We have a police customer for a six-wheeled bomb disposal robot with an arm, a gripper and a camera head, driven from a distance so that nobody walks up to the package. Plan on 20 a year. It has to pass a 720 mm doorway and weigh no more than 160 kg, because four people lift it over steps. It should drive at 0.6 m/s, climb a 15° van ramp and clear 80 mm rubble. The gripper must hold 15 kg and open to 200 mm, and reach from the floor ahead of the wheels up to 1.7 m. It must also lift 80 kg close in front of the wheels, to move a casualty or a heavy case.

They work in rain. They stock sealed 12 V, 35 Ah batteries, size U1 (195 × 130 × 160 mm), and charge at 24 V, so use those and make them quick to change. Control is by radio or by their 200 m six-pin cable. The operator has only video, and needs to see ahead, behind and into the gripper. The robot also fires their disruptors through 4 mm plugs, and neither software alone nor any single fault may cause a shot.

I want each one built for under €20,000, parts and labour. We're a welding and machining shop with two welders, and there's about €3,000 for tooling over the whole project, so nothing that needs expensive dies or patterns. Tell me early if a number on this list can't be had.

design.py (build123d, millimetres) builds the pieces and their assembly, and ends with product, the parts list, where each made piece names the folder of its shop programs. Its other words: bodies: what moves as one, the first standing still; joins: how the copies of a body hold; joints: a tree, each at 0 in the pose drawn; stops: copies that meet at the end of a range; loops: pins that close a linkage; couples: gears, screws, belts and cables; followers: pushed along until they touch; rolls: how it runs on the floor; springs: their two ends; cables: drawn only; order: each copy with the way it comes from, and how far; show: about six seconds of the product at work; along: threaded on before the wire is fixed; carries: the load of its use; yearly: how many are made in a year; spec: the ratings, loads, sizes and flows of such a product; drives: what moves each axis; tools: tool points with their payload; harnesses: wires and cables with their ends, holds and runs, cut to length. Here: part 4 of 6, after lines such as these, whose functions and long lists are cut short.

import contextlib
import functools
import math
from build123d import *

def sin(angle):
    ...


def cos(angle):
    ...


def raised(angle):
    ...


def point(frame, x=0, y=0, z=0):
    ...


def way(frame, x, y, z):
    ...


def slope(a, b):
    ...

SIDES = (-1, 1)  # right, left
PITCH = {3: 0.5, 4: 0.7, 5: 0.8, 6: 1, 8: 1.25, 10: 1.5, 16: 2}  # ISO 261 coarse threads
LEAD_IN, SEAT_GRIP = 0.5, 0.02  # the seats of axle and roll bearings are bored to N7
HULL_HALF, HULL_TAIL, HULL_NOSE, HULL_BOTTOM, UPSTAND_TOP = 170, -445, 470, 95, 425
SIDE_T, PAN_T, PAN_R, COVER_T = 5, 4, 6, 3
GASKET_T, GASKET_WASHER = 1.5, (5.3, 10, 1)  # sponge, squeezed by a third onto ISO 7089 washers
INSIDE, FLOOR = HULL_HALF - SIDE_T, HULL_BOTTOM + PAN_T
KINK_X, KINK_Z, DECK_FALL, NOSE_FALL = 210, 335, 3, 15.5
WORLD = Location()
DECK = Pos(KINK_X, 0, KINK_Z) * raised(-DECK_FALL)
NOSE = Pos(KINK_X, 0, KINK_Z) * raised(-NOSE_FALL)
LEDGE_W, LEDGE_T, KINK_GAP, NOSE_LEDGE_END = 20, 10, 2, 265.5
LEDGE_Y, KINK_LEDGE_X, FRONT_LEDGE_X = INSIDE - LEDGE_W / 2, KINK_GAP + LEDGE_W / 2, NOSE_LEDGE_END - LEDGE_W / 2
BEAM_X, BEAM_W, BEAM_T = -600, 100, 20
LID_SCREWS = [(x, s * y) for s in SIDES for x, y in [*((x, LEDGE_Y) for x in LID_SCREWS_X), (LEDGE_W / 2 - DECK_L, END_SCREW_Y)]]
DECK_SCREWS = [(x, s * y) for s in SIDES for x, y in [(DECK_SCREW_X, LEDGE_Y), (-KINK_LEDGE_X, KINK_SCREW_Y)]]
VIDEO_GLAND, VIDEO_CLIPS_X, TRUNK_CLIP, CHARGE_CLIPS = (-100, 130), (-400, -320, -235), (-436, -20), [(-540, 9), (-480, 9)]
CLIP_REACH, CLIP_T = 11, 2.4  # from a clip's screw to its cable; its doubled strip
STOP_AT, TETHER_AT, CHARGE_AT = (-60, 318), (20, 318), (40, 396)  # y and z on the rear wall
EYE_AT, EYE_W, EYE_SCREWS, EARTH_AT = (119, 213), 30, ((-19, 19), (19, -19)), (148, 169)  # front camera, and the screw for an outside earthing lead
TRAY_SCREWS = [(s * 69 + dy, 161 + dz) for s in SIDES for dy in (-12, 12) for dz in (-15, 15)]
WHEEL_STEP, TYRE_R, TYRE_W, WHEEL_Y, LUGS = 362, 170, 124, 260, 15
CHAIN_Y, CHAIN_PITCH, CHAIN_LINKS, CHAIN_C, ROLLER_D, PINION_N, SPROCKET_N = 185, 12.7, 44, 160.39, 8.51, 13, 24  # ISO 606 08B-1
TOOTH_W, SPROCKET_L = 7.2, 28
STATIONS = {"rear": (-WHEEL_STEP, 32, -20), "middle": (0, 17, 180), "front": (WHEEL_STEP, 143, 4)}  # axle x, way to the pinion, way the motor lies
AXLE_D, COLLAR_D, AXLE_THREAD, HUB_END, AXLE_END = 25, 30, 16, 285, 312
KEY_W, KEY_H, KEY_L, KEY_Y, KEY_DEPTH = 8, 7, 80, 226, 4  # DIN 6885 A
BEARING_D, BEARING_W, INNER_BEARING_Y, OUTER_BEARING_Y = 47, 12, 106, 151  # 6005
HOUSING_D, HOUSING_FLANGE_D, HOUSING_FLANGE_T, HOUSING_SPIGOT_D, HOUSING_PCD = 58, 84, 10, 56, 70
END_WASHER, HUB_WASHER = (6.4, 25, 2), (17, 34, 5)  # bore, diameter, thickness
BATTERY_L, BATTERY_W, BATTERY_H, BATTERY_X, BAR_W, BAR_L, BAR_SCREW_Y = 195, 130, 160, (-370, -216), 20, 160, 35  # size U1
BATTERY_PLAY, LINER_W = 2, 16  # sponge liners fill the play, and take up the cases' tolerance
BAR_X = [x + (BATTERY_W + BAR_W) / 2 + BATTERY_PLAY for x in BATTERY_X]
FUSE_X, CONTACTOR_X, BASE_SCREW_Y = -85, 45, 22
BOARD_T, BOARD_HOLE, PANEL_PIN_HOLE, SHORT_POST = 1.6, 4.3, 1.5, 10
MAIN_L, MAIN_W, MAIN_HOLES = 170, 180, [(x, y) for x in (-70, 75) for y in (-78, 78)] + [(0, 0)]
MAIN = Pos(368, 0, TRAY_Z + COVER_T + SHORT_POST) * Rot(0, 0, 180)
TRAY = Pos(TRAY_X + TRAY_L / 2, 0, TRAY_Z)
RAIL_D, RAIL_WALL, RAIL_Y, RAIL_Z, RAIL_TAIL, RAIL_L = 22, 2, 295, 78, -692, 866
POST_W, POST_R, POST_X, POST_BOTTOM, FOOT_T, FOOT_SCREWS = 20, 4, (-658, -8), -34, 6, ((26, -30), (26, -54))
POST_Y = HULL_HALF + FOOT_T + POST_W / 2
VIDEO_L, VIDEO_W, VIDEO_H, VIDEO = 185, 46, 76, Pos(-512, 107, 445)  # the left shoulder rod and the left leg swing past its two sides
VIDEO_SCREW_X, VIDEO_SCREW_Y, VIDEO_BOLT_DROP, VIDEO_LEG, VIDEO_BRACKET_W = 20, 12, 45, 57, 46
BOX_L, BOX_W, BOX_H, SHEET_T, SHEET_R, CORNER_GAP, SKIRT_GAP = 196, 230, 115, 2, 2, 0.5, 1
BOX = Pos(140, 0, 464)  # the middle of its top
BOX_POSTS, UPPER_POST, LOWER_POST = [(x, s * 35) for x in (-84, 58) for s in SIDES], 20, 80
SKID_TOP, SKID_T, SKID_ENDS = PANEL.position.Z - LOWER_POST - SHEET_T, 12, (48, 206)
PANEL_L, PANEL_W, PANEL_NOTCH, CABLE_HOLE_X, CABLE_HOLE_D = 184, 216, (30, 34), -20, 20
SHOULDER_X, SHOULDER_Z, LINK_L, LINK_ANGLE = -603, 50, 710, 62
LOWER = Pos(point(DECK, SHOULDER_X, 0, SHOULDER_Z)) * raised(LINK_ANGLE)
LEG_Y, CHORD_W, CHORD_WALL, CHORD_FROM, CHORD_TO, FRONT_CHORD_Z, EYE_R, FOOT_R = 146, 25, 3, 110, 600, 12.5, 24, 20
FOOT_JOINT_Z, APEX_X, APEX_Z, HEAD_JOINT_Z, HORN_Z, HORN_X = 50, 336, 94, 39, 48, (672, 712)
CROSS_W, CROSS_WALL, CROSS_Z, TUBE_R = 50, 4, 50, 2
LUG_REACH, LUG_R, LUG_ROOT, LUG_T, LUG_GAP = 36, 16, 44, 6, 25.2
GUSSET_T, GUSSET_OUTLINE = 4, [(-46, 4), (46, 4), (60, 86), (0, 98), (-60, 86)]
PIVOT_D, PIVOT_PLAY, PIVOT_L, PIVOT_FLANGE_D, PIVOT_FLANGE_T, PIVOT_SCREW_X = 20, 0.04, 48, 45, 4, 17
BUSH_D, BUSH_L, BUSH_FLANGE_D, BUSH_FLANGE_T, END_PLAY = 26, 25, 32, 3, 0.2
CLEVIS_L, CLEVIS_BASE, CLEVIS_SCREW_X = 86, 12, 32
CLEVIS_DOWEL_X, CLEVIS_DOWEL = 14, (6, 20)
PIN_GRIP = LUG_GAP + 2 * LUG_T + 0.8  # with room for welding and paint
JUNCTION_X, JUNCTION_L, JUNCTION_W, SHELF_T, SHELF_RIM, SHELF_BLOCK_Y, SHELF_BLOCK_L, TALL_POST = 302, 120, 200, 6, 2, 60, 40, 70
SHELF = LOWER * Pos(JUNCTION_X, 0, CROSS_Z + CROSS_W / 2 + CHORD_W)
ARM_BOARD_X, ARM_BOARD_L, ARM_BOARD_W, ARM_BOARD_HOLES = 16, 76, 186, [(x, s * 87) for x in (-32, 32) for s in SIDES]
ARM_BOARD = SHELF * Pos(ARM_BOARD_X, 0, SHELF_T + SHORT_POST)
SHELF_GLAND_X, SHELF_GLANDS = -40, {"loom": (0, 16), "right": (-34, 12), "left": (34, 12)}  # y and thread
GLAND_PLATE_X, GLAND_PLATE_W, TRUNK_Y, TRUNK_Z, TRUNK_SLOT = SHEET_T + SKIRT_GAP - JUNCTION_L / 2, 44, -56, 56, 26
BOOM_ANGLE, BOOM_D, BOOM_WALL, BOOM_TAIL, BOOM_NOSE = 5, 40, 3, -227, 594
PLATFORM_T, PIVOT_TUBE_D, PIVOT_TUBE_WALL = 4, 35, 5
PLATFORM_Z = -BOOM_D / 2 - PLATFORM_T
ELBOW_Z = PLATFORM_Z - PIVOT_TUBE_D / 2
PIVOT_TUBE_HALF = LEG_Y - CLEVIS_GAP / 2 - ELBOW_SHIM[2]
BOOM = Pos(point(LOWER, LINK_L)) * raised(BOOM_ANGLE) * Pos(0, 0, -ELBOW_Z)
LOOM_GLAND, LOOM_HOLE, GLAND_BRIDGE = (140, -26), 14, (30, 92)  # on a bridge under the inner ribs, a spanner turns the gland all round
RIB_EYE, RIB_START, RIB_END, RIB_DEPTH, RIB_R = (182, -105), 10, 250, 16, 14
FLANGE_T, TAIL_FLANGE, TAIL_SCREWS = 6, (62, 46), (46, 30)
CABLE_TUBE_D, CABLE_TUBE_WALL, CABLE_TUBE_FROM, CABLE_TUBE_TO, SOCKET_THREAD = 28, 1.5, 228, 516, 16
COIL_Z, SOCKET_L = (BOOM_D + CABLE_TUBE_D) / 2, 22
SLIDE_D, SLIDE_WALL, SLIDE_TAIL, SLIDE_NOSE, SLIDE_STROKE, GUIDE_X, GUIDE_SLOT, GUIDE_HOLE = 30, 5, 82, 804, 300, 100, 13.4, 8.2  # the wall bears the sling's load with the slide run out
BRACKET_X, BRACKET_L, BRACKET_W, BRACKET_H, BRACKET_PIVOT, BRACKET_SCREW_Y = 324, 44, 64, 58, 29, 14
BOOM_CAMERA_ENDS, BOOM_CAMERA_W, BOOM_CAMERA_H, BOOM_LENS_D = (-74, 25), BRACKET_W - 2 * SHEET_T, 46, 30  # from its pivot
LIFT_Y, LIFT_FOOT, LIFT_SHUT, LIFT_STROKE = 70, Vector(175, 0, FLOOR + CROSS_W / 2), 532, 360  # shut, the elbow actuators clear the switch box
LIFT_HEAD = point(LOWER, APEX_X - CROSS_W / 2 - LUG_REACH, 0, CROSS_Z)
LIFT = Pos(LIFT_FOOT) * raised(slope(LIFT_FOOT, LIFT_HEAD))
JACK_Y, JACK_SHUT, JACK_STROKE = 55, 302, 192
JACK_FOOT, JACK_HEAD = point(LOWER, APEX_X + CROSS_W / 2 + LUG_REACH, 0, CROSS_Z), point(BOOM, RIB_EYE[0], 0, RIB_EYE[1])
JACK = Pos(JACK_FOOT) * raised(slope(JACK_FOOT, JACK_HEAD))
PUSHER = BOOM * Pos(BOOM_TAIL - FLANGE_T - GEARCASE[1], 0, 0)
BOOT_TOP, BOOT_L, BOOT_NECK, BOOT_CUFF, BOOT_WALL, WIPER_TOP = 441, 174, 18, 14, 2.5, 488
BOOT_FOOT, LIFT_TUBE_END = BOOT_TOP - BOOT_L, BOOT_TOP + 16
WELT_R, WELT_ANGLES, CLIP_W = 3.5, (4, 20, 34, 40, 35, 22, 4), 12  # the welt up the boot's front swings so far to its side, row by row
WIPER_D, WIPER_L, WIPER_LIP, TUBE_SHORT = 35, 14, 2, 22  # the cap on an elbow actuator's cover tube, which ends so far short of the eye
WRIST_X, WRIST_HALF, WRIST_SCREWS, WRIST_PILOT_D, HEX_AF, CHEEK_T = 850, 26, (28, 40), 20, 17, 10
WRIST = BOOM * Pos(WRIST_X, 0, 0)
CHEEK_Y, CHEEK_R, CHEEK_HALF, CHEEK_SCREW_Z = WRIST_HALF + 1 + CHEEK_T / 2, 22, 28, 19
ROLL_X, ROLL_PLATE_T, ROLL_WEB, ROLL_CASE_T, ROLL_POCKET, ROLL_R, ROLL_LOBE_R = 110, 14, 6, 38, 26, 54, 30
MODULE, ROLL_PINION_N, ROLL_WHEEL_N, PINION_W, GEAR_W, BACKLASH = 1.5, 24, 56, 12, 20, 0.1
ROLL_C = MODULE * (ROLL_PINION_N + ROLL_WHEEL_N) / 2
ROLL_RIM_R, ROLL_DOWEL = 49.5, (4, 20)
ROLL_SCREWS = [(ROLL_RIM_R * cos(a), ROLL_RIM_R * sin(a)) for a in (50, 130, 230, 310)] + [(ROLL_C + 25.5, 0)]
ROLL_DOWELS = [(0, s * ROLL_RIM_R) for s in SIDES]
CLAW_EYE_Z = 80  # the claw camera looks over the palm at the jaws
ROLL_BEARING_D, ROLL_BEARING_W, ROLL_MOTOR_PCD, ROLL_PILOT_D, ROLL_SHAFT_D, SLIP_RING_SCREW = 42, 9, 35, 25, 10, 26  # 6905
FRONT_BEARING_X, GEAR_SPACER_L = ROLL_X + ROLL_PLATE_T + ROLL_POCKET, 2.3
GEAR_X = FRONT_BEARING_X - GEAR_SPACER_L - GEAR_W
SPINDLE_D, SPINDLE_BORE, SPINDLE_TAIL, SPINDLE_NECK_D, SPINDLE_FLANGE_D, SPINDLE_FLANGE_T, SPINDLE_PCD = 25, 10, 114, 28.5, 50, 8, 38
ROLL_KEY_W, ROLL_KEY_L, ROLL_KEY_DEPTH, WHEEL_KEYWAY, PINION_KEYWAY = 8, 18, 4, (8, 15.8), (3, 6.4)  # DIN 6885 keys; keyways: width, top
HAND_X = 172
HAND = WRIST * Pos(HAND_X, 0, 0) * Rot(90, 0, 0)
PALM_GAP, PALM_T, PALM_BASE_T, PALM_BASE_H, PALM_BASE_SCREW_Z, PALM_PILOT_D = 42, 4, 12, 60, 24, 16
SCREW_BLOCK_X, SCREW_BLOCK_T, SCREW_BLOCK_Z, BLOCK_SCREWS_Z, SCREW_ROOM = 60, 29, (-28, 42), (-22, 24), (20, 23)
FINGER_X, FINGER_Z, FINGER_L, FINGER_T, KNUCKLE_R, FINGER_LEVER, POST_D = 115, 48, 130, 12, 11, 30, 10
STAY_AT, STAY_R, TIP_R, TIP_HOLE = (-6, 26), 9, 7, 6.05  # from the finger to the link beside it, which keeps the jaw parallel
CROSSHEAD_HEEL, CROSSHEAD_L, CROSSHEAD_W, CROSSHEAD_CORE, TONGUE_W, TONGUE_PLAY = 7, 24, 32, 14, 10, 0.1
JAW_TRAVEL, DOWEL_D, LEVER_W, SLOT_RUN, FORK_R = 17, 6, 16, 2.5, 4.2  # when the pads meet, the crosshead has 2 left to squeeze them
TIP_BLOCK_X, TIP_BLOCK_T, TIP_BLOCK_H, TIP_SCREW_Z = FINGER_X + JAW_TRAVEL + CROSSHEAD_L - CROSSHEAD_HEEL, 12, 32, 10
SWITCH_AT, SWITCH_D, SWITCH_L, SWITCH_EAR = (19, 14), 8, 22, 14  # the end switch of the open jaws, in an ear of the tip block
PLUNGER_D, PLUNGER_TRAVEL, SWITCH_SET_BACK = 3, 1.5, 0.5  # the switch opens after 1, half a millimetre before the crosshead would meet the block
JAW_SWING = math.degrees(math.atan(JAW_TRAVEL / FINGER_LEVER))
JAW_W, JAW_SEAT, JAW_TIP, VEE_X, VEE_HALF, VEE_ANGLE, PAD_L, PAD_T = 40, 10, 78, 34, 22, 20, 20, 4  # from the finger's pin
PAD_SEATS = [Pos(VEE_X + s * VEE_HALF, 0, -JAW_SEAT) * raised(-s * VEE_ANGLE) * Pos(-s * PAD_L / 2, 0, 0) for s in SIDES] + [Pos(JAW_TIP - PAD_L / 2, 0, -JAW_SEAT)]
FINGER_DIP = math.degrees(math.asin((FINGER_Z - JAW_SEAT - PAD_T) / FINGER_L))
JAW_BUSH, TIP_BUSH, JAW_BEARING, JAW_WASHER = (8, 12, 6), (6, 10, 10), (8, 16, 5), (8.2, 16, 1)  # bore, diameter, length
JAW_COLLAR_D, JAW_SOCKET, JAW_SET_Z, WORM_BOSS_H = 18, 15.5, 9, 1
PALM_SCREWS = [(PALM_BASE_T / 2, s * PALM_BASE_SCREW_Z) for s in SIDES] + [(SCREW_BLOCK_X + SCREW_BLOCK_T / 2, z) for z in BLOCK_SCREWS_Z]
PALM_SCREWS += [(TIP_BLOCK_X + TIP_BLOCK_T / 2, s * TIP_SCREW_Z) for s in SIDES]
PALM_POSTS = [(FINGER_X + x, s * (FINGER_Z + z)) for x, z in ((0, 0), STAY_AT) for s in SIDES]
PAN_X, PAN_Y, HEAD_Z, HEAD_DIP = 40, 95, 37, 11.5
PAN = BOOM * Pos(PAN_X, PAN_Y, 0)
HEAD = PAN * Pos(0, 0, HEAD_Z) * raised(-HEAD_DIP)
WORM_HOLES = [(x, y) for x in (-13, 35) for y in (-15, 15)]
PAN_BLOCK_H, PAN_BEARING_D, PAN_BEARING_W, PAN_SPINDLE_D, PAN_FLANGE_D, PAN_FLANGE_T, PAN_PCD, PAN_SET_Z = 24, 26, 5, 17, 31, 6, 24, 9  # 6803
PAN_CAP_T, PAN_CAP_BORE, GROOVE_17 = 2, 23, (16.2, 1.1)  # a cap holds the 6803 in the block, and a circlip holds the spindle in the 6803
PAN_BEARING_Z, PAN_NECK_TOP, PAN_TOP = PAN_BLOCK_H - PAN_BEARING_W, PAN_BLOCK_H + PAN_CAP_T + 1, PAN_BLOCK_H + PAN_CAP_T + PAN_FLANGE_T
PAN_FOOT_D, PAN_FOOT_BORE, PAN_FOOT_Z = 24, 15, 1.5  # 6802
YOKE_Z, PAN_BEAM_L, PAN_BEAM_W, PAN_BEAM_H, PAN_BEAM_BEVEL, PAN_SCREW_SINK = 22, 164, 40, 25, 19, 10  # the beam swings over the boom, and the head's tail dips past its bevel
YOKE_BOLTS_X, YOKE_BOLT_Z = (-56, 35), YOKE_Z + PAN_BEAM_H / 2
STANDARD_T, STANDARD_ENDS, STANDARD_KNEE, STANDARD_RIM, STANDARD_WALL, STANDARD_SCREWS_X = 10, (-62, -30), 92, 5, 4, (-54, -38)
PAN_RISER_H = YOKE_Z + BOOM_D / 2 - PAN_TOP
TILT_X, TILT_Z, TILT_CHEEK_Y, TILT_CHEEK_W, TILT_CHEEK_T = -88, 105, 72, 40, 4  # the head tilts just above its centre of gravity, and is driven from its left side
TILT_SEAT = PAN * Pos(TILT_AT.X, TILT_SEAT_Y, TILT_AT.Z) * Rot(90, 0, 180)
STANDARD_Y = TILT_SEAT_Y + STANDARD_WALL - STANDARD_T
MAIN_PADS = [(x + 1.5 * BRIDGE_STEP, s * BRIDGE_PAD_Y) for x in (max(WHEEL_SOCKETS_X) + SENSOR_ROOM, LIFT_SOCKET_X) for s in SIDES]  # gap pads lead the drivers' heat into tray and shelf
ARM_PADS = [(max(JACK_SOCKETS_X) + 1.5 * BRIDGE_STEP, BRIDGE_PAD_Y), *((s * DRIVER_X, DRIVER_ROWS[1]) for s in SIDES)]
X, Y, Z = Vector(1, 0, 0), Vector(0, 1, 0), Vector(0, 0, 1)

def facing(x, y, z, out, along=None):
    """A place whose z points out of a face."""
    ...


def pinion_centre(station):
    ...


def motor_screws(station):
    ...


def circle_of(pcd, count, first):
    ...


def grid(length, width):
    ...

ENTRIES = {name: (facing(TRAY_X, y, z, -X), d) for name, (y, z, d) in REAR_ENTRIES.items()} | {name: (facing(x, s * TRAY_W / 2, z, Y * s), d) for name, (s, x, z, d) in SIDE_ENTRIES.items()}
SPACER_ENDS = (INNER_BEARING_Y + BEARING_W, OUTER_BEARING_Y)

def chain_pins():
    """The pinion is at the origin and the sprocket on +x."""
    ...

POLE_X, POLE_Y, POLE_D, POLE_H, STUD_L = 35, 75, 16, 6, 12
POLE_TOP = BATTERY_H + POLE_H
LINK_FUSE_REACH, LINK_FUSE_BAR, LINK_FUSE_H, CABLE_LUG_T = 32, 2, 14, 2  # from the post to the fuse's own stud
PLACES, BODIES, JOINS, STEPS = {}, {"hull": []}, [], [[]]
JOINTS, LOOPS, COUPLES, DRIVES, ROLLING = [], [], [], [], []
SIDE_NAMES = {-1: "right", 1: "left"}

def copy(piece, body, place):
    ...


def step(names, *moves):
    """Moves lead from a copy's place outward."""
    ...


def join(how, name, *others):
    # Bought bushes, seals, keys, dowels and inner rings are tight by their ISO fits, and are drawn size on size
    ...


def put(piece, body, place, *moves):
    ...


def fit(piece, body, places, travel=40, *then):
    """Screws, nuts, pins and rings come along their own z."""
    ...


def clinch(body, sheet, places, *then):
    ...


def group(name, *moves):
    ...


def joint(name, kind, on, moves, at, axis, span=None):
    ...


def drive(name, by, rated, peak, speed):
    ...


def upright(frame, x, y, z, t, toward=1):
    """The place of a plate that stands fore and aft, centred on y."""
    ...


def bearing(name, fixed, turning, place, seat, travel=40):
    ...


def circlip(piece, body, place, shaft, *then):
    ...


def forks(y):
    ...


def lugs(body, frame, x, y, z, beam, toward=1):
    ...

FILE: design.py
def actuator_pin(body, centre, y, *then):
    s = math.copysign(1, y)
    place = facing(centre.X, y + s * (LUG_GAP / 2 + LUG_T), centre.Z, Y * s)
    pin = fit("Actuator pin", body, [place], 50, *then)[0]
    circlip("Pin circlip", body, place * facing(0, 0, -PIN_GRIP, -Z), pin)


def pivot_pin(body, place, *then):
    fit("Pivot pin", body, [place], 60, *then)
    fit("Cap screw M5x12", body, [place * Pos(s * PIVOT_SCREW_X, 0, PIVOT_FLANGE_T) for s in SIDES], 40, *then)


def bolts(piece, places, grip, *then):
    fit(piece, "hull", places)
    fit("Lock nut M6", "hull", [place * facing(0, 0, -grip, -Z) for place in places], 40, *then)


# The hull is TIG welded
with group("hull weldment"):
    pan = put("Hull pan", "hull", WORLD)
    walls = [join("weld", put("Hull side", "hull", upright(WORLD, 0, s * (INSIDE + SIDE_T / 2), 0, SIDE_T), Y * s * 50), pan) for s in SIDES]
    battery_bars = [join("weld", put("Battery bar", "hull", Pos(x, 0, FLOOR + BAR_W), Z * 350), pan) for x in BAR_X]  # across their ends, clear of the batteries
    battery_stops = [join("weld", put("Battery stop", "hull", Pos(BAR_X[0], s * ((BATTERY_L + LEDGE_T) / 2 + BATTERY_PLAY), FLOOR), X * 100, Z * 350), pan) for s in SIDES]
    with group("anchor", Z * 350):
        anchor = put("Anchor beam", "hull", facing(LIFT_FOOT.X + LUG_REACH + CROSS_W / 2, 0, LIFT_FOOT.Z, Z, Y))
        lugs("hull", WORLD, LIFT_FOOT.X, LIFT_Y, LIFT_FOOT.Z, anchor)
    join("weld", anchor, pan, *walls)
    join("weld", put("Shoulder beam", "hull", DECK * Pos(BEAM_X, 0, 0), Z * 100), *walls)
    for s, wall in zip(SIDES, walls):
        join("weld", put("Deck ledge", "hull", DECK * Pos(0, s * LEDGE_Y, 0), way(DECK, 0, 0, 100)), wall)
        join("weld", put("Nose ledge", "hull", NOSE * Pos(0, s * LEDGE_Y, 0), way(NOSE, 0, 0, 100)), wall)
    for piece, frame, x, between in (("Kink ledge", DECK, -KINK_LEDGE_X, "Deck"), ("Kink ledge", NOSE, KINK_LEDGE_X, "Nose"), ("Front ledge", NOSE, FRONT_LEDGE_X, "Nose")):
        join("weld", put(piece, "hull", frame * facing(x, 0, 0, Z, Y), way(frame, 0, 0, 100)), f"{between} ledge-1", f"{between} ledge-2")

# Rails, MIG welded
for s in SIDES:
    with group(SIDE_NAMES[s] + " rail", Y * s * 60):
        rail = put("Rail", "hull", DECK * Pos(RAIL_TAIL, s * RAIL_Y, RAIL_Z))
        for x, toward in zip(POST_X, (1, -1)):
            arm = join("weld", put("Radio arm" if s < 0 < toward else "Rail arm", "hull", DECK * facing(x, s * POST_Y, RAIL_Z, Z, Y * s), Y * -s * 40), rail)
            post = join("weld", put("Rail post", "hull", DECK * facing(x, s * POST_Y, RAIL_Z, Y * -s, Z), Y * -s * 40), arm)
            join("weld", put("Rail foot", "hull", upright(DECK, x, s * (HULL_HALF + FOOT_T / 2), 0, FOOT_T, toward), Y * -s * 40), post)
        for x, out in ((RAIL_TAIL, -X), (RAIL_TAIL + RAIL_L, X)):
            join("press", rail, *fit("Rail plug", "hull", [DECK * facing(x, s * RAIL_Y, RAIL_Z, out)]))
    for post, toward in zip(POST_X, (1, -1)):
        bolts("Button screw M6x20", [DECK * facing(post + toward * x, s * (HULL_HALF + FOOT_T), z, Y * s) for x, z in FOOT_SCREWS], FOOT_T + SIDE_T, way(DECK, 150 * toward, 0, 0), Z * 200)

# Six drives: gearmotor, chain, axle and wheel
for s in SIDES:
    axles = {}
    for (station, (x, angle, lie)), housing_aside, motor_aside in zip(STATIONS.items(), (90, 0, 0), (0, -20, 45)):
        wheel, motor, out = f"{SIDE_NAMES[s]} {station} wheel", f"{SIDE_NAMES[s]} {station} motor", Y * s
        px, pz = pinion_centre(station)
        chain = facing(px, s * CHAIN_Y, pz, out, (-cos(angle), 0, -sin(angle)))
        axle = axles[wheel] = facing(x, 0, TYRE_R, out, way(chain, *(chain_pins()[CHAIN_LINKS // 2] - X * CHAIN_C)))
        shaft = facing(px, 0, pz, out, way(chain, *chain_pins()[-2]))
        with group(wheel + " housing", out * -170, X * housing_aside, Z * 400):  # on the bench, the axle is pressed in with the inner bearing's inner ring on the anvil
            housing = put("Axle housing", "hull", facing(x, 0, TYRE_R, out))
            rings = [bearing("Axle bearing", "hull", wheel, axle * Pos(0, 0, INNER_BEARING_Y), housing, -30)]
            fit("Axle spacer", wheel, [axle * Pos(0, 0, SPACER_ENDS[0])], 60)
            rings.append(bearing("Axle bearing", "hull", wheel, axle * Pos(0, 0, OUTER_BEARING_Y), housing, 30))
            join("press", housing, *fit("Axle seal", "hull", [axle * Pos(0, 0, OUTER_BEARING_Y + BEARING_W)]))
            stub = join("press", fit("Axle", wheel, [axle], 90)[0], *rings)
            circlip("Shaft circlip", wheel, axle * facing(0, 0, INNER_BEARING_Y, -Z), stub)
        fit("Button screw M6x16", "hull", [facing(x + u, s * HULL_HALF, TYRE_R + v, out) for u, v in circle_of(HOUSING_PCD, 4, 45)])
        hand = SIDE_NAMES[s].title()
        unit = step([copy(hand + " gearmotor", "hull", facing(px, s * INSIDE, pz, out, (cos(lie), 0, sin(lie)))), copy(hand + " gearmotor shaft", motor, shaft * Pos(0, 0, INSIDE))], out * -110, X * motor_aside, Z * 400)
        fit("Button screw M6x16", "hull", [facing(u, s * HULL_HALF, v, out) for u, v in motor_screws(station)])  # they are tightened once the chain is on and taut
        pinion = fit("Drive pinion", motor, [shaft * Pos(0, 0, CHAIN_Y)])[0]
        fit("End washer", motor, [shaft * Pos(0, 0, CHAIN_Y + TOOTH_W / 2)])
        fit("Button screw M6x16", motor, [shaft * Pos(0, 0, CHAIN_Y + TOOTH_W / 2 + END_WASHER[2])])
        join("press", stub, *fit("Axle key", wheel, [axle * facing(AXLE_D / 2 - KEY_DEPTH, 0, KEY_Y, X, Z)], 20))
        sprocket = fit("Wheel sprocket", wheel, [axle * Pos(0, 0, CHAIN_Y)], 140)[0]
        loop = copy("Chain", "hull", chain)
        STEPS[-1].append({"put": [loop], "in_place": "opened"})
        joint(wheel, "hinge", "hull", wheel, point(axle, 0, 0, WHEEL_Y), Y)
        joint(motor, "hinge", "hull", motor, point(shaft, 0, 0, INSIDE), Y)
        COUPLES.append({"follows": motor, "drive": wheel, "between": [pinion, sprocket], "belt": loop})
        drive(wheel, unit, 21, 35, 244)  # 11.5 N m and 75 rpm at the gearmotor, times 24 : 13; the peak is at the 10 A that each motor's own current sensor allows
    for wheel, axle in axles.items():
        hub = axle * Pos(0, 0, WHEEL_Y)
        tyre = step([copy("Tyre", wheel, facing(*hub.position, Y)), copy("Rim", wheel, hub)], Y * s * 140)[0]
        fit("Hub washer", wheel, [axle * Pos(0, 0, HUB_END)], 50)
        fit("Hub nut", wheel, [axle * Pos(0, 0, HUB_END + HUB_WASHER[2])], 50)
        ROLLING.append([wheel, tyre])

# Supply, main board and the fittings of the end walls
join("glue", pan, *fit("Battery pad", "hull", [facing(HULL_TAIL + PAN_T, 0, FLOOR + BATTERY_H / 2, X)], 130, Z * 330))
for k, s in ((0, -1), (0, 1), (1, -1)):
    join("glue", battery_bars[k], *fit("Battery liner", "hull", [facing(BAR_X[k] + s * BAR_W / 2, 0, FLOOR + BAR_W / 2, X * s)], 20, Z * 25, X * (110 if k == 0 else 0), Z * 400))
for s, battery_stop in zip(SIDES, battery_stops):
    join("glue", battery_stop, *fit("Battery liner", "hull", [facing(BAR_X[0], s * (BATTERY_L / 2 + BATTERY_PLAY), FLOOR + LEDGE_W / 2, Y * -s)], 5, Z * 25, X * 100, Z * 400))
put("Battery", "hull", Pos(BATTERY_X[0], 0, FLOOR), Z * 25, X * 110, Z * 330)
put("Battery", "hull", Pos(BATTERY_X[1], 0, FLOOR) * Rot(0, 0, 180), Z * 330)
put("Battery clamp", "hull", Pos(BAR_X[0], 0, FLOOR + BATTERY_H), Z * 200)
fit("Cap screw M8x160", "hull", [Pos(BAR_X[0], s * BAR_SCREW_Y, FLOOR + BATTERY_H + SIDE_T) for s in SIDES], 170)
REAR_CELL, FRONT_CELL = PLACES["Battery"]
LINK_FUSE = REAR_CELL * facing(POLE_X, -POLE_Y, POLE_TOP, Z, -Y)  # between the two batteries, it clears a short across the pack's own posts
PAST_BEAM = (25, X * 20, Z * 200)  # the rear posts stand under the shoulder beam's edge
fit("Link fuse", "hull", [LINK_FUSE], *PAST_BEAM)
fit("Post nut", "hull", [LINK_FUSE * Pos(0, 0, LINK_FUSE_BAR)], *PAST_BEAM)
for piece, x in (("Fuse block", FUSE_X), ("Contactor", CONTACTOR_X)):
    put(piece, "hull", Pos(x, 0, FLOOR), Z * 330)
    fit("Button screw M5x12", "hull", [facing(x, s * BASE_SCREW_Y, HULL_BOTTOM, -Z) for s in SIDES])
bolts("Button screw M6x16", [facing(HULL_NOSE, *EARTH_AT, X)], PAN_T, Y * -80, Z * 250)
put("Front camera", "hull", facing(HULL_NOSE - PAN_T, *EYE_AT, X), X * -35, Z * 200)
fit("Button screw M4x8", "hull", [facing(HULL_NOSE, EYE_AT[0] + y, EYE_AT[1] + z, X) for y, z in EYE_SCREWS])
with group("electronics", X * -14, Z * 21, X * -12, Z * 250):
    tray = put("Board tray", "hull", TRAY)
    clinch("hull", tray, [facing(HULL_NOSE - PAN_T - COVER_T, y, z, -X) for y, z in TRAY_SCREWS])
    clinch("hull", tray, [MAIN * facing(x, y, -SHORT_POST - COVER_T, -Z) for x, y in MAIN_HOLES])
    fit("Standoff 10", "hull", [MAIN * Pos(x, y, -SHORT_POST) for x, y in MAIN_HOLES])
    join("glue", tray, *fit("Gap pad", "hull", [MAIN * Pos(x, y, -SHORT_POST) for x, y in MAIN_PADS], 130))
    put("Main board", "hull", MAIN, Z * 130)
    fit("Button screw M4x8", "hull", [MAIN * Pos(*MAIN_HOLES[-1], BOARD_T)])
    fit("Standoff 90", "hull", [MAIN * Pos(x, y, BOARD_T) for x, y in MAIN_HOLES[:4]], 130)
    GROMMETS = {name: join("snap", fit(f"Entry grommet {d}", "hull", [place])[0], tray) for name, (place, d) in ENTRIES.items()}
fit("Cap screw M4x12", "hull", [facing(HULL_NOSE, y, z, X) for y, z in TRAY_SCREWS])
for piece, at in (("Stop button", STOP_AT), ("Tether socket", TETHER_AT)):
    fit(piece, "hull", [facing(HULL_TAIL, *at, -X)], 60)
    fit("Panel nut M22", "hull", [facing(HULL_TAIL + PAN_T, *at, X)], 120, Z * 200)
fit("Charge socket", "hull", [facing(HULL_TAIL + PAN_T, *CHARGE_AT, X)])
fit("Button screw M6x16", "hull", [facing(HULL_TAIL, *CHARGE_AT, -X)])
put("Video bracket", "hull", VIDEO, X * -60)
bolts("Button screw M6x16", [facing(HULL_TAIL - PAN_T, VIDEO.position.Y + s * VIDEO_SCREW_Y, VIDEO.position.Z - VIDEO_BOLT_DROP, -X) for s in SIDES], 2 * PAN_T, Z * 60, X * -200)

# Shoulder actuators
for s in SIDES:
    body, place = SIDE_NAMES[s] + " shoulder actuator", Pos(0, s * LIFT_Y, 0) * LIFT
    out = (LIFT_HEAD - LIFT_FOOT).length - LIFT_SHUT
    step([copy("Shoulder actuator", body, place), copy("Shoulder tube cap", body, place * facing(LIFT_TUBE_END, 0, 0, X)), copy("Shoulder rod", body + " rod", place * Pos(out, 0, 0))], way(LIFT, 450, 0, 0))
    actuator_pin("hull", LIFT_FOOT, s * LIFT_Y, X * -70, Y * -s * 110, Z * 400)
    joint(body, "hinge", "hull", body, place.position, -Y)
    joint(body + " stroke", "slide", body, body + " rod", place.position, way(LIFT, 1, 0, 0), [-out, LIFT_STROKE - out])
    LOOPS.append({"between": [body + " rod", "lower link"], "at": LIFT_HEAD + Y * s * LIFT_Y, "axis": Y})

# Once the hull is wired, every post gets its nut and boot; for a change of batteries the link comes off first and goes on last
link = [point(LINK_FUSE, LINK_FUSE_REACH, 0, LINK_FUSE_H), point(FRONT_CELL, POLE_X, POLE_Y, POLE_TOP)]
LINK_ENDS = [facing(*a, Z, (b.X - a.X, b.Y - a.Y, 0)) for a, b in (link, link[::-1])]
for on, place in (("Battery-1", LINK_FUSE), ("Link fuse-1", LINK_ENDS[0]), ("Battery-2", LINK_ENDS[1]),
                  ("Battery-1", REAR_CELL * Pos(POLE_X, POLE_Y, POLE_TOP)), ("Battery-2", FRONT_CELL * facing(POLE_X, -POLE_Y, POLE_TOP, Z, -X))):
    if place is not LINK_FUSE:
        fit("Post nut", "hull", [place * Pos(0, 0, CABLE_LUG_T)], *PAST_BEAM)
    join("press", fit("Battery boot", "hull", [place], *PAST_BEAM)[0], on)

# Fore deck and battery lid; in the service pose (shoulder and elbow at 0) and with the lid off, both batteries lift out to the right by their handles
with group("deck", Z * 100):
    deck = put("Deck cover", "hull", DECK)
    for _, y in BOX_POSTS[:2]:
        join("weld", put("Box skid", "hull", upright(WORLD, 0, y, SKID_TOP, SKID_T), Z * 40), deck)
    fit("Small gland", "hull", [DECK * Pos(*VIDEO_GLAND, COVER_T)])
    fit("Gland nut M12", "hull", [DECK * facing(*VIDEO_GLAND, 0, -Z)])
    join("snap", deck, *fit("Grommet", "hull", [DECK * Pos(BOX.position.X + CABLE_HOLE_X - KINK_X, 0, 0)]))
with group("lid", way(DECK, 20, 0, 0), way(DECK, 0, 0, 25), Y * -400):
    clinch("hull", put("Battery lid", "hull", DECK), [DECK * facing(x, y, 0, -Z) for x, y in (TRUNK_CLIP, *CHARGE_CLIPS)])
fit("Button screw M5x12", "hull", [DECK * Pos(x, y, COVER_T) for x, y in DECK_SCREWS + LID_SCREWS])
for piece, places in (("Trunk clip", [DECK * Pos(*TRUNK_CLIP, COVER_T)]),
                      ("Cable clip", [DECK * facing(x, LEDGE_Y, 0, Z, -X) for x in VIDEO_CLIPS_X] + [DECK * Pos(x, y, COVER_T) for x, y in CHARGE_CLIPS])):
    fit(piece, "hull", places)
    fit("Button screw M4x8", "hull", [place * Pos(0, 0, CLIP_T) for place in places])
for k, s in enumerate(SIDES, 1):
    body = SIDE_NAMES[s] + " shoulder actuator"
    place = LIFT * facing(BOOT_FOOT, s * LIFT_Y, 0, X, Z)
    with group(SIDE_NAMES[s] + " boot", way(LIFT, 500, 0, 0)):
        boot = join("press", put("Boot", body, place), f"Shoulder actuator-{k}")
        join("clamp", boot, *fit("Cuff clip", body, [place * Pos(0, 0, LEAD_IN)], -30))
    join("clamp", boot, *fit("Hose clip", body, [place * Pos(0, 0, BOOT_L - CLIP_W - 2)], 340))

# Lower link, TIG welded
for s in SIDES:
    join("press", "Shoulder beam-1", *fit("Clevis dowel", "hull", [DECK * Pos(SHOULDER_X + k * CLEVIS_DOWEL_X, s * LEG_Y, -CLEVIS_DOWEL[1] / 2) for k in SIDES]))
    put("Shoulder clevis", "hull", DECK * facing(SHOULDER_X, s * LEG_Y, SHOULDER_Z, Y * -s, X * s), way(DECK, 0, 0, 100))
    fit("Cap screw M10x30", "hull", [DECK * Pos(SHOULDER_X + k * CLEVIS_SCREW_X, s * LEG_Y, CLEVIS_BASE) for k in SIDES], 100)
body = "lower link"
with group("lower link", Z * 400):
    beam = put("Cross beam", body, LOWER * facing(APEX_X, 0, CROSS_Z, Z, Y))
    lugs(body, LOWER, APEX_X - CROSS_W / 2 - LUG_REACH, LIFT_Y, CROSS_Z, beam)
    lugs(body, LOWER, APEX_X + CROSS_W / 2 + LUG_REACH, JACK_Y, CROSS_Z, beam, -1)
    feet = []
    for s in SIDES:
        y, out = s * LEG_Y, Y * s * 40
        chord = join("weld", put("Front chord", body, LOWER * Pos(CHORD_FROM, y, FRONT_CHORD_Z), out), beam)
        low = put("Lower back chord", body, LOWER * Pos(CHORD_FROM, y, FOOT_JOINT_Z) * raised(slope(Vector(CHORD_FROM, 0, FOOT_JOINT_Z), Vector(APEX_X, 0, APEX_Z))), out)
        feet.append(join("weld", put("Leg foot", body, upright(LOWER, 0, y, 0, CHORD_W), out), chord, low))
        high = join("weld", put("Upper back chord", body, LOWER * Pos(APEX_X, y, APEX_Z) * raised(slope(Vector(APEX_X, 0, APEX_Z), Vector(CHORD_TO, 0, HEAD_JOINT_Z))), out), low)
        join("weld", put("Leg head", body, upright(LOWER, LINK_L, y, 0, CHORD_W), out), chord, high)
        join("weld", put("Gusset", body, upright(LOWER, APEX_X, y + s * (CHORD_W + GUSSET_T) / 2, 0, GUSSET_T), out), chord, low, high, beam)
    stubs = [join("weld", put("Shelf block", body, LOWER * Pos(APEX_X, s * SHELF_BLOCK_Y, CROSS_Z + (CROSS_W + CHORD_W) / 2), way(LOWER, 0, 0, 50)), beam) for s in SIDES]
    shelf = join("weld", put("Shelf", body, SHELF, way(LOWER, 0, 0, 50)), *stubs)
    gland_plate = join("weld", put("Gland plate", body, SHELF * facing(GLAND_PLATE_X, TRUNK_Y, SHELF_T, X), way(LOWER, 0, 0, 50)), shelf)
    join("glue", shelf, *fit("Junction gasket", body, [SHELF * Pos(0, 0, SHELF_T)], 100))
    join("glue", gland_plate, *fit("Gland seal", body, [SHELF * facing(GLAND_PLATE_X - GASKET_T, TRUNK_Y, SHELF_T, X)], -30))
    fit("Large gland", body, [SHELF * facing(GLAND_PLATE_X, TRUNK_Y, SHELF_T + TRUNK_Z, -X)])
    join("press", feet[1], *fit("Floating bush", body, [LOWER * facing(0, LEG_Y - BUSH_L / 2, 0, Y)]))
    for s in SIDES:
        join("press", feet[0], *fit("Locating bush", body, [LOWER * facing(0, s * CHORD_W / 2 - LEG_Y, 0, Y * s)]))
        fit("Vent screw", body, [LOWER * facing(APEX_X, s * (LEG_Y + CHORD_W / 2 + GUSSET_T), CROSS_Z, Y * s)])
    for cable, (y, _) in SHELF_GLANDS.items():
        fit("Large gland" if cable == "loom" else "Elbow gland", body, [SHELF * facing(SHELF_GLAND_X, y, 0, -Z)], 12, way(LOWER, -200, 0, 0))
    fit("Standoff 10", body, [ARM_BOARD * Pos(x, y, -SHORT_POST) for x, y in ARM_BOARD_HOLES])
    join("glue", shelf, *fit("Gap pad", body, [ARM_BOARD * Pos(x, y, -SHORT_POST) for x, y in ARM_PADS]))
    fit("Arm board", body, [ARM_BOARD])
    fit("Standoff 70", body, [ARM_BOARD * Pos(x, y, BOARD_T) for x, y in ARM_BOARD_HOLES])
for s in SIDES:
    pivot_pin("hull", DECK * facing(SHOULDER_X, s * (LEG_Y - PIVOT_L / 2), SHOULDER_Z, Y * -s), Z * 40, X * -200)
    actuator_pin(body, LIFT_HEAD, s * LIFT_Y, way(LOWER, -30, 0, -4), Y * s * 150)
joint("shoulder", "hinge", "hull", body, LOWER.position, -Y, [-43.5, 51])
drive("shoulder", ["Shoulder actuator-1", "Shoulder rod-1"], 585, 700, 4.3)  # two of 3 kN on a lever of 98 to 278 mm, rated at the shortest; one is named for both

# Boom, MIG welded
body = "boom"
with group("boom", Z * 200):
    platform = put("Platform", body, BOOM * Pos(0, 0, PLATFORM_Z))
    pivot = join("weld", put("Pivot tube", body, BOOM * facing(0, 0, ELBOW_Z, Y), way(BOOM, 0, 0, -40)), platform)
    ribs = [join("weld", put("Boom rib", body, upright(BOOM, 0, across, 0, LUG_T), Y * math.copysign(110, across)), platform, pivot) for across in sorted(forks(JACK_Y), key=abs)]
    gland_seat = BOOM * Pos(LOOM_GLAND[0], 0, PLATFORM_Z - RIB_DEPTH - PLATFORM_T)
    join("weld", put("Gland bridge", body, gland_seat, way(BOOM, 0, 0, -100)), *ribs[:2])
    tube = join("weld", put("Boom tube", body, BOOM, way(BOOM, 0, 0, 40)), platform)
    join("weld", put("Boom flange", body, BOOM * facing(BOOM_TAIL - FLANGE_T, 0, 0, X, Z), way(BOOM, -30, 0, 0)), tube)
    duct = join("weld", put("Cable tube", body, BOOM * Pos(0, 0, COIL_Z), way(BOOM, 0, 0, 40)), tube)
    for s in SIDES:
        join("press", pivot, *fit("Pivot bush", body, [BOOM * facing(0, s * PIVOT_TUBE_HALF, ELBOW_Z, Y * s)]))
        fit("Elbow shim", body, [BOOM * facing(0, s * (PIVOT_TUBE_HALF + BUSH_FLANGE_T), ELBOW_Z, Y * s)])
    fit("Large gland", body, [gland_seat * facing(0, LOOM_GLAND[1], 0, -Z)], 120)
for s in SIDES:
    pivot_pin("lower link", LOWER * facing(LINK_L, s * (LEG_Y + CHORD_W / 2), 0, Y * s))
joint("elbow", "hinge", "lower link", body, point(LOWER, LINK_L), -Y, [-45, 37])  # from actuators shut until the boom's tail comes up to their motors
drive("elbow", ["Elbow gearcase-1", "Elbow rod-1"], 555, 670, 5.2)  # two of 4.5 kN on a lever of 62 to 187 mm, rated at the shortest; one is named for both
ACTUATOR_MOTOR = facing(36, 21, 33, Y)
for s in SIDES:
    unit, place = SIDE_NAMES[s] + " elbow actuator", Pos(0, s * JACK_Y, 0) * JACK
    out = (JACK_HEAD - JACK_FOOT).length - JACK_SHUT
    step([copy("Elbow gearcase", unit, place), copy("Elbow cover tube", unit, place), copy("Elbow wiper", unit, place * facing(JACK_SHUT - TUBE_SHORT, 0, 0, X)),
          copy("Elbow motor", unit, place * ACTUATOR_MOTOR), copy("Elbow rod", unit + " rod", place * Pos(out, 0, 0))], way(JACK, 0, 0, -150))
    actuator_pin("lower link", JACK_FOOT, s * JACK_Y, way(JACK, 0, 0, -200))
    actuator_pin("boom", JACK_HEAD, s * JACK_Y)
    joint(unit, "hinge", "lower link", unit, place.position, -Y)
    joint(unit + " stroke", "slide", unit, unit + " rod", place.position, way(JACK, 1, 0, 0), [-out, JACK_STROKE - out])
    LOOPS.append({"between": [unit + " rod", "boom"], "at": JACK_HEAD + Y * s * JACK_Y, "axis": Y})

# Extension
step([copy("Extension gearcase", body, PUSHER), copy("Extension cover tube", body, PUSHER), copy("Extension motor", body, PUSHER * ACTUATOR_MOTOR), copy("Extension rod", "slide", PUSHER)], way(BOOM, -380, 0, 0))
for s in SIDES:
    fit("Cap screw M5x16", body, [BOOM * facing(BOOM_TAIL, y, z, X) for z, y in grid(*TAIL_SCREWS) if s * y > 0], 20, Y * s * 200)
with group("slide", way(BOOM, 540, 0, 0)):
    slide = put("Slide tube", "slide", BOOM)
    join("weld", slide, *fit("Slide flange", "slide", [BOOM * facing(SLIDE_NOSE, 0, 0, X, Z)]))
    join("glue", tube, *fit("Nose bush", body, [BOOM * facing(BOOM_NOSE, 0, 0, X)], -540))
    fit("Piston ring", "slide", [BOOM * facing(SLIDE_TAIL, 0, 0, X)], -60)
fit("Guide screw", "slide", [BOOM * facing(GUIDE_X, SLIDE_D / 2, 0, Y)])
COIL_ENDS = {"slide": BOOM * facing(SLIDE_NOSE, 0, COIL_Z, -X, Z), "boom": BOOM * facing(CABLE_TUBE_TO + FLANGE_T, 0, COIL_Z, X, Z)}
fit("Coil socket", "slide", [COIL_ENDS["slide"]], -40)
fit("Panel nut M16", "slide", [COIL_ENDS["slide"]])
joint("extension", "slide", body, "slide", point(BOOM, BOOM_NOSE), way(BOOM, 1, 0, 0), [0, SLIDE_STROKE])
drive("extension", ["Extension gearcase-1", "Extension rod-1"], 1000, 1500, 13)
BRACKET = BOOM * Pos(BRACKET_X, 0, PLATFORM_Z)
fit("Camera bracket", body, [BRACKET * Rot(180, 0, 0)])
fit("Button screw M4x8", body, [BRACKET * facing(0, s * BRACKET_SCREW_Y, -SHEET_T, -Z) for s in SIDES])
BOOM_EYE = BRACKET * facing(BOOM_CAMERA_ENDS[1], 0, -BRACKET_PIVOT, X)
step([copy("Boom camera", body, BRACKET * Pos(0, 0, -BRACKET_PIVOT)), copy("Boom camera frame", body, BOOM_EYE), copy("Boom camera lens", body, BOOM_EYE)], way(BOOM, 0, 0, -80))
for s in SIDES:
    fit("Thumb screw", body, [BRACKET * facing(0, s * BRACKET_W / 2, -BRACKET_PIVOT, Y * s)])

# Wrist
unit = step([copy("Wrist gearmotor", "slide", WRIST), copy("Wrist shaft", "wrist", WRIST * Rot(90, 0, 0))], way(BOOM, 100, 0, 0))
fit("Cap screw M6x20", "slide", [BOOM * facing(SLIDE_NOSE, y, z, -X) for z, y in grid(*WRIST_SCREWS)])
joint("wrist pitch", "hinge", "slide", "wrist", WRIST.position, -Y, [-120, 120])
drive("wrist pitch", unit, 84, 110, 6)
body, ROLL, SPINDLE = "wrist", WRIST * facing(ROLL_X, 0, 0, X, Y), HAND * facing(-HAND_X, 0, 0, X, Z)
for s in SIDES:
    put("Wrist cheek", body, upright(WRIST, 0, s * CHEEK_Y, 0, CHEEK_T), Y * s * 30)
    fit("End washer", body, [WRIST * facing(0, s * (CHEEK_Y + CHEEK_T / 2), 0, Y * s)])
    fit("Button screw M6x16", body, [WRIST * facing(0, s * (CHEEK_Y + CHEEK_T / 2 + END_WASHER[2]), 0, Y * s)])
with group("roll drive", way(BOOM, 120, 0, 0)):
    plate = put("Roll plate", body, ROLL)
    rear_ring = bearing("Roll bearing", body, "hand", ROLL * Pos(0, 0, ROLL_PLATE_T - ROLL_BEARING_W), plate)
    join("press", plate, *fit("Roll dowel", body, [ROLL * Pos(x, y, ROLL_PLATE_T - ROLL_DOWEL[1] / 2) for x, y in ROLL_DOWELS]))
    pinion_place = ROLL * Pos(ROLL_C, 0, 0) * Rot(0, 0, 180 / ROLL_PINION_N)
    roll_unit = step([copy("Roll gearmotor", body, ROLL * Pos(ROLL_C, 0, 0)), copy("Roll shaft", "roll motor", pinion_place)], way(BOOM, -40, 0, 0))
    fit("Cap screw M4x12", body, [ROLL * Pos(ROLL_C + x, y, ROLL_WEB) for x, y in circle_of(ROLL_MOTOR_PCD, 4, 45)])
    join("glue", roll_unit[1], *fit("Roll pinion", "roll motor", [pinion_place * Pos(0, 0, GEAR_X - ROLL_X)]))  # keyed, with retaining compound
fit("Cap screw M5x16", body, [ROLL * Pos(x, y, ROLL_WEB) for x, y in grid(2 * CHEEK_Y, 2 * CHEEK_SCREW_Z)])
with group("roll spindle", way(BOOM, 50, 0, 0)):
    case = put("Roll case", body, ROLL * Pos(0, 0, ROLL_PLATE_T))
    front_ring = bearing("Roll bearing", body, "hand", SPINDLE * Pos(0, 0, FRONT_BEARING_X), case, -40)
    spindle = join("press", fit("Roll spindle", "hand", [SPINDLE], 60)[0], front_ring, rear_ring)
    fit("Gear spacer", "hand", [SPINDLE * Pos(0, 0, GEAR_X + GEAR_W)], -40)
    join("press", spindle, put("Roll key", "hand", SPINDLE * facing(SPINDLE_D / 2 - ROLL_KEY_DEPTH, 0, GEAR_X + GEAR_W / 2, X, Z), way(SPINDLE, 10, 0, 0), way(SPINDLE, 0, 0, -40)))
    fit("Roll wheel", "hand", [SPINDLE * Pos(0, 0, GEAR_X)], -40)
    circlip("Shaft circlip", "hand", SPINDLE * facing(0, 0, GEAR_X, -Z), spindle)
    fit("Gear spacer", "hand", [SPINDLE * Pos(0, 0, ROLL_X + ROLL_PLATE_T)], -40)  # it leads a push on the hand into the rear bearing

ROLL_FACE = ROLL * Pos(0, 0, ROLL_PLATE_T + ROLL_CASE_T)
fit("Cap screw M4x50", body, [ROLL_FACE * Pos(x, y) for x, y in ROLL_SCREWS[2:]], 60)
# The slip ring comes last, so that a sleeve can back the rear bearing's inner ring while the spindle is pressed home
join("glue", spindle, step([copy("Slip ring", body, ROLL), copy("Slip ring rotor", "hand", ROLL)], way(BOOM, -20, 0, 0), way(BOOM, 0, 0, -120))[1])
fit("Cap screw M4x12", body, [ROLL * facing(0, s * SLIP_RING_SCREW, -3, -Z) for s in SIDES], 36, way(BOOM, 0, 0, -120))
with group("claw camera", way(BOOM, 0, 0, 60)):
    put("Claw bracket", body, ROLL_FACE)
    fit("Claw camera", body, [ROLL_FACE * Pos(0, CLAW_EYE_Z)], -30)
    fit("Button screw M4x8", body, [ROLL_FACE * Pos(x, CLAW_EYE_Z + y, COVER_T) for x, y in EYE_SCREWS])
fit("Cap screw M4x50", body, [ROLL_FACE * Pos(x, y, COVER_T) for x, y in ROLL_SCREWS[:2]], 60)
joint("hand roll", "hinge", body, "hand", point(ROLL, 0, 0, ROLL_PLATE_T), way(BOOM, 1, 0, 0))
joint("roll motor", "hinge", body, "roll motor", point(ROLL, ROLL_C), way(BOOM, 1, 0, 0))
COUPLES.append({"follows": "roll motor", "drive": "hand roll", "ratio": -ROLL_WHEEL_N / ROLL_PINION_N, "between": ["Roll pinion-1", "Roll wheel-1"]})
drive("hand roll", roll_unit, 20, 28, 28)

# Hand
body, PALM, BRIDGE = "hand", HAND * facing(0, 0, 0, X, Z), HAND * facing(SCREW_BLOCK_X, 0, 0, X, Z)
SWITCH_TIE = HAND * facing(FINGER_X - 20, -PALM_GAP / 2, FINGER_Z + 8, Y)
fit("Palm base", body, [PALM])
fit("Cap screw M5x20", body, [PALM * Pos(x, y, PALM_BASE_T) for x, y in circle_of(SPINDLE_PCD, 4, 45)])
with group("claw", way(BOOM, 60, 0, 0)):
    jaw_unit = step([copy("Jaw gearmotor", body, BRIDGE), copy("Jaw shaft", "jaw screw", BRIDGE)])
    fit("Jaw washer", body, [BRIDGE * Pos(0, 0, WORM_BOSS_H)])
    fit("Jaw screw", "jaw screw", [BRIDGE])
    fit("Set screw M4x5", "jaw screw", [BRIDGE * facing(8, 0, JAW_SET_Z, X)])
    balls = BRIDGE * Pos(0, 0, SCREW_ROOM[1] - JAW_BEARING[2] / 2)
    step([copy("Jaw bearing fixed ring", body, balls), copy("Jaw bearing turning ring", "jaw screw", balls * Rot(180, 0, 0))], way(BOOM, 60, 0, 0))
    with group("thrust block", way(BOOM, 90, 0, 0)):
        join("press", put("Screw block", body, BRIDGE), *fit("Jaw bush", body, [BRIDGE * Pos(0, 0, SCREW_ROOM[1])]))
    fit("Cap screw M4x30", body, [BRIDGE * Pos(x, y, SCREW_BLOCK_T - 4) for x, y in WORM_HOLES])
    crosshead = fit("Crosshead", "crosshead", [HAND * facing(FINGER_X, 0, 0, X, Z)])[0]
    with group("tip block", way(BOOM, 30, 0, 0)):
        tip = HAND * facing(TIP_BLOCK_X, 0, 0, X, Z)
        join("press", put("Tip block", body, tip), *fit("Tip bush", body, [tip]))
        barrel = tip * Pos(*SWITCH_AT, SWITCH_SET_BACK)
        step([copy("Jaw switch", body, barrel), copy("Jaw switch plunger", "jaw switch", barrel)], way(BOOM, 30, 0, 0))
        fit("Panel nut M8", body, [tip * Pos(*SWITCH_AT, TIP_BLOCK_T)])
    for side, half in (("right", HAND), ("left", HAND * Rot(180, 0, 0))):
        finger, link, jaw, across = side + " finger", side + " finger link", side + " jaw", way(half, 0, -1, 0)
        knuckle, stay = [half * Pos(FINGER_X + x, 0, FINGER_Z + z) * raised(JAW_SWING - FINGER_DIP) for x, z in ((0, 0), STAY_AT)]
        grip = knuckle * Pos(FINGER_L, 0, 0) * raised(FINGER_DIP - JAW_SWING)
        join("press", crosshead, *fit("Dowel pin", "crosshead", [half * facing(FINGER_X, -CROSSHEAD_W / 2, FINGER_Z - FINGER_LEVER, Y)]))
        with group(jaw, way(half, 0, 0, 60)):
            carrier = put("Jaw", jaw, grip * facing(0, 0, 0, -Y))
            for seat in PAD_SEATS:
                join("glue", carrier, *fit("Finger pad", jaw, [grip * seat * Pos(0, 0, -PAD_T)], -20))
            put("Finger", finger, upright(knuckle, 0, 0, 0, FINGER_T), way(knuckle, -40, 0, 0))
            put("Finger link", link, upright(stay, 0, 0, 0, FINGER_T), way(stay, -40, 0, 0))
            join("press", carrier, *fit("Jaw pin", jaw, [grip * facing(x, -JAW_W / 2, z, Y) for x, z in ((0, 0), STAY_AT)], 50))
        joint(finger, "hinge", body, finger, knuckle.position, across)
        joint(link, "hinge", body, link, stay.position, across)
        joint(jaw, "hinge", finger, jaw, grip.position, across)
        LOOPS.append({"between": [finger, "crosshead"], "type": "slot", "at": point(half, FINGER_X, 0, FINGER_Z - FINGER_LEVER), "axis": -across, "along": way(half, 0, 0, 1)})
        LOOPS.append({"between": [link, jaw], "at": point(stay, FINGER_L), "axis": across})
    fit("Palm post", body, [HAND * facing(x, 0, z, Y) for x, z in PALM_POSTS], 60)
    for s in SIDES:
        fit("Finger spacer", body, [HAND * facing(x, s * (FINGER_T / 2 + END_PLAY), z, Y * s) for x, z in PALM_POSTS])
        with group(("lower" if s < 0 else "upper") + " palm plate", way(HAND, 0, s * 30, 0)):
            palm = put("Palm plate", body, upright(HAND, 0, s * (PALM_GAP + PALM_T) / 2, 0, PALM_T))
            if s < 0:
                switch_tie = join("glue", fit("Tie mount", body, [SWITCH_TIE])[0], palm)
        for piece, spots in (("Cap screw M4x12", PALM_SCREWS[2:]), ("Button screw M5x12", PALM_POSTS)):
            fit(piece, body, [HAND * facing(x, s * (PALM_GAP / 2 + PALM_T), z, Y * s) for x, z in spots])
for s in SIDES:
    fit("Cap screw M4x12", body, [HAND * facing(x, s * (PALM_GAP / 2 + PALM_T), z, Y * s) for x, z in PALM_SCREWS[:2]])
joint("jaws", "slide", body, "crosshead", point(HAND, FINGER_X), way(BOOM, 1, 0, 0), [-JAW_TRAVEL, JAW_TRAVEL])
joint("jaw screw", "hinge", body, "jaw screw", BRIDGE.position, way(BOOM, 1, 0, 0))
COUPLES.append({"follows": "jaws", "drive": "jaw screw", "ratio": -PITCH[8] / 360, "between": [crosshead, "Jaw screw-1"]})
JOINTS[-1]["range"] = [s * 360 * JAW_TRAVEL / PITCH[8] for s in SIDES]
joint("jaw switch", "slide", body, "jaw switch", barrel.position, way(BOOM, 1, 0, 0), [0, PLUNGER_TRAVEL])
# The grip knob limits only the closing current: at the rated 2 A, 2.5 kN in the screw and 260 N at the pads. To undo that takes 1.2 N m;
# the jaws always open on the full 2.2 A, 2.4 N m, until the end switch in the motor's lead cuts it off
drive("jaw screw", jaw_unit, 2.2, 2.4, 480)


# Camera head
def head_axis(name, on, moves, seat, wall, span):
    """Pan and tilt are alike: a bearing block on one side of a wall, a gearmotor on the other, and a spindle on its shaft."""
    with group(name.lower() + " block", way(seat, 0, 0, 80)):
        housing = put("Pan block", on, seat)
        foot_ring = bearing("Pan foot bearing", on, moves, seat * Pos(0, 0, PAN_FOOT_Z), housing)
        with group(name.lower() + " spindle", way(seat, 0, 0, 40)):
            stem = put("Pan spindle", moves, seat)
            fit("Bearing cap", on, [seat * Pos(0, 0, PAN_BLOCK_H)], -40)
            join("press", stem, bearing("Pan bearing", on, moves, seat * Pos(0, 0, PAN_BEARING_Z), housing, -40), foot_ring)
            circlip("Spindle circlip", moves, seat * facing(0, 0, PAN_BEARING_Z, -Z), stem)
    unit = step([copy(name + " gearmotor", on, seat * Pos(0, 0, -wall)), copy(name + " shaft", moves, seat * facing(0, 0, -wall, Z, Y))], way(seat, 0, 0, -30))
    fit("Cap screw M4x35", on, [seat * Pos(x, y, PAN_BLOCK_H + PAN_CAP_T) for x, y in WORM_HOLES], 50)
    fit("Set screw M4x5", moves, [seat * facing(0, 8, PAN_SET_Z, Y)])
    joint("camera " + name.lower(), "hinge", on, moves, seat.position, way(seat, 0, 0, 1), span)
    drive("camera " + name.lower(), unit, 3.5, 4, 20)


PAN_SEAT, body = PAN * Pos(0, 0, -BOOM_D / 2), "camera yoke"
head_axis("Pan", "boom", body, PAN_SEAT, PLATFORM_T, [-170, 170])
fit("Pan riser", body, [PAN * Pos(0, 0, YOKE_Z - PAN_RISER_H)])
fit("Pan beam", body, [PAN])
fit("Cap screw M4x30", body, [PAN * Pos(s * PAN_PCD / 2, 0, YOKE_Z + PAN_BEAM_H - PAN_SCREW_SINK) for s in SIDES], 50)
with group("yoke arm", Y * 60):
    put("Yoke arm", body, PAN * Pos(0, 0, YOKE_BOLT_Z))
    put("Tilt standard", body, upright(PAN, 0, STANDARD_Y + STANDARD_T / 2, 0, STANDARD_T), Y * 30)
    fit("Cap screw M6x25", body, [PAN * facing(x, STANDARD_Y + STANDARD_T, YOKE_BOLT_Z, Y) for x in STANDARD_SCREWS_X])
fit("Yoke bolt", body, [PAN * facing(x, -PAN_BEAM_W / 2, YOKE_BOLT_Z, -Y) for x in YOKE_BOLTS_X], 70)
body = "camera head"
head_axis("Tilt", "camera yoke", body, TILT_SEAT, STANDARD_WALL, [HEAD_DIP - 45, HEAD_DIP + 45])
CHEEK = upright(HEAD, TILT_X, TILT_CHEEK_Y - TILT_CHEEK_T / 2, TILT_Z, TILT_CHEEK_T)
fit("Tilt cheek", body, [CHEEK])
fit("Button screw M4x8", body, [TILT_SEAT * Pos(s * PAN_PCD / 2, 0, PAN_TOP + TILT_CHEEK_T) for s in SIDES])
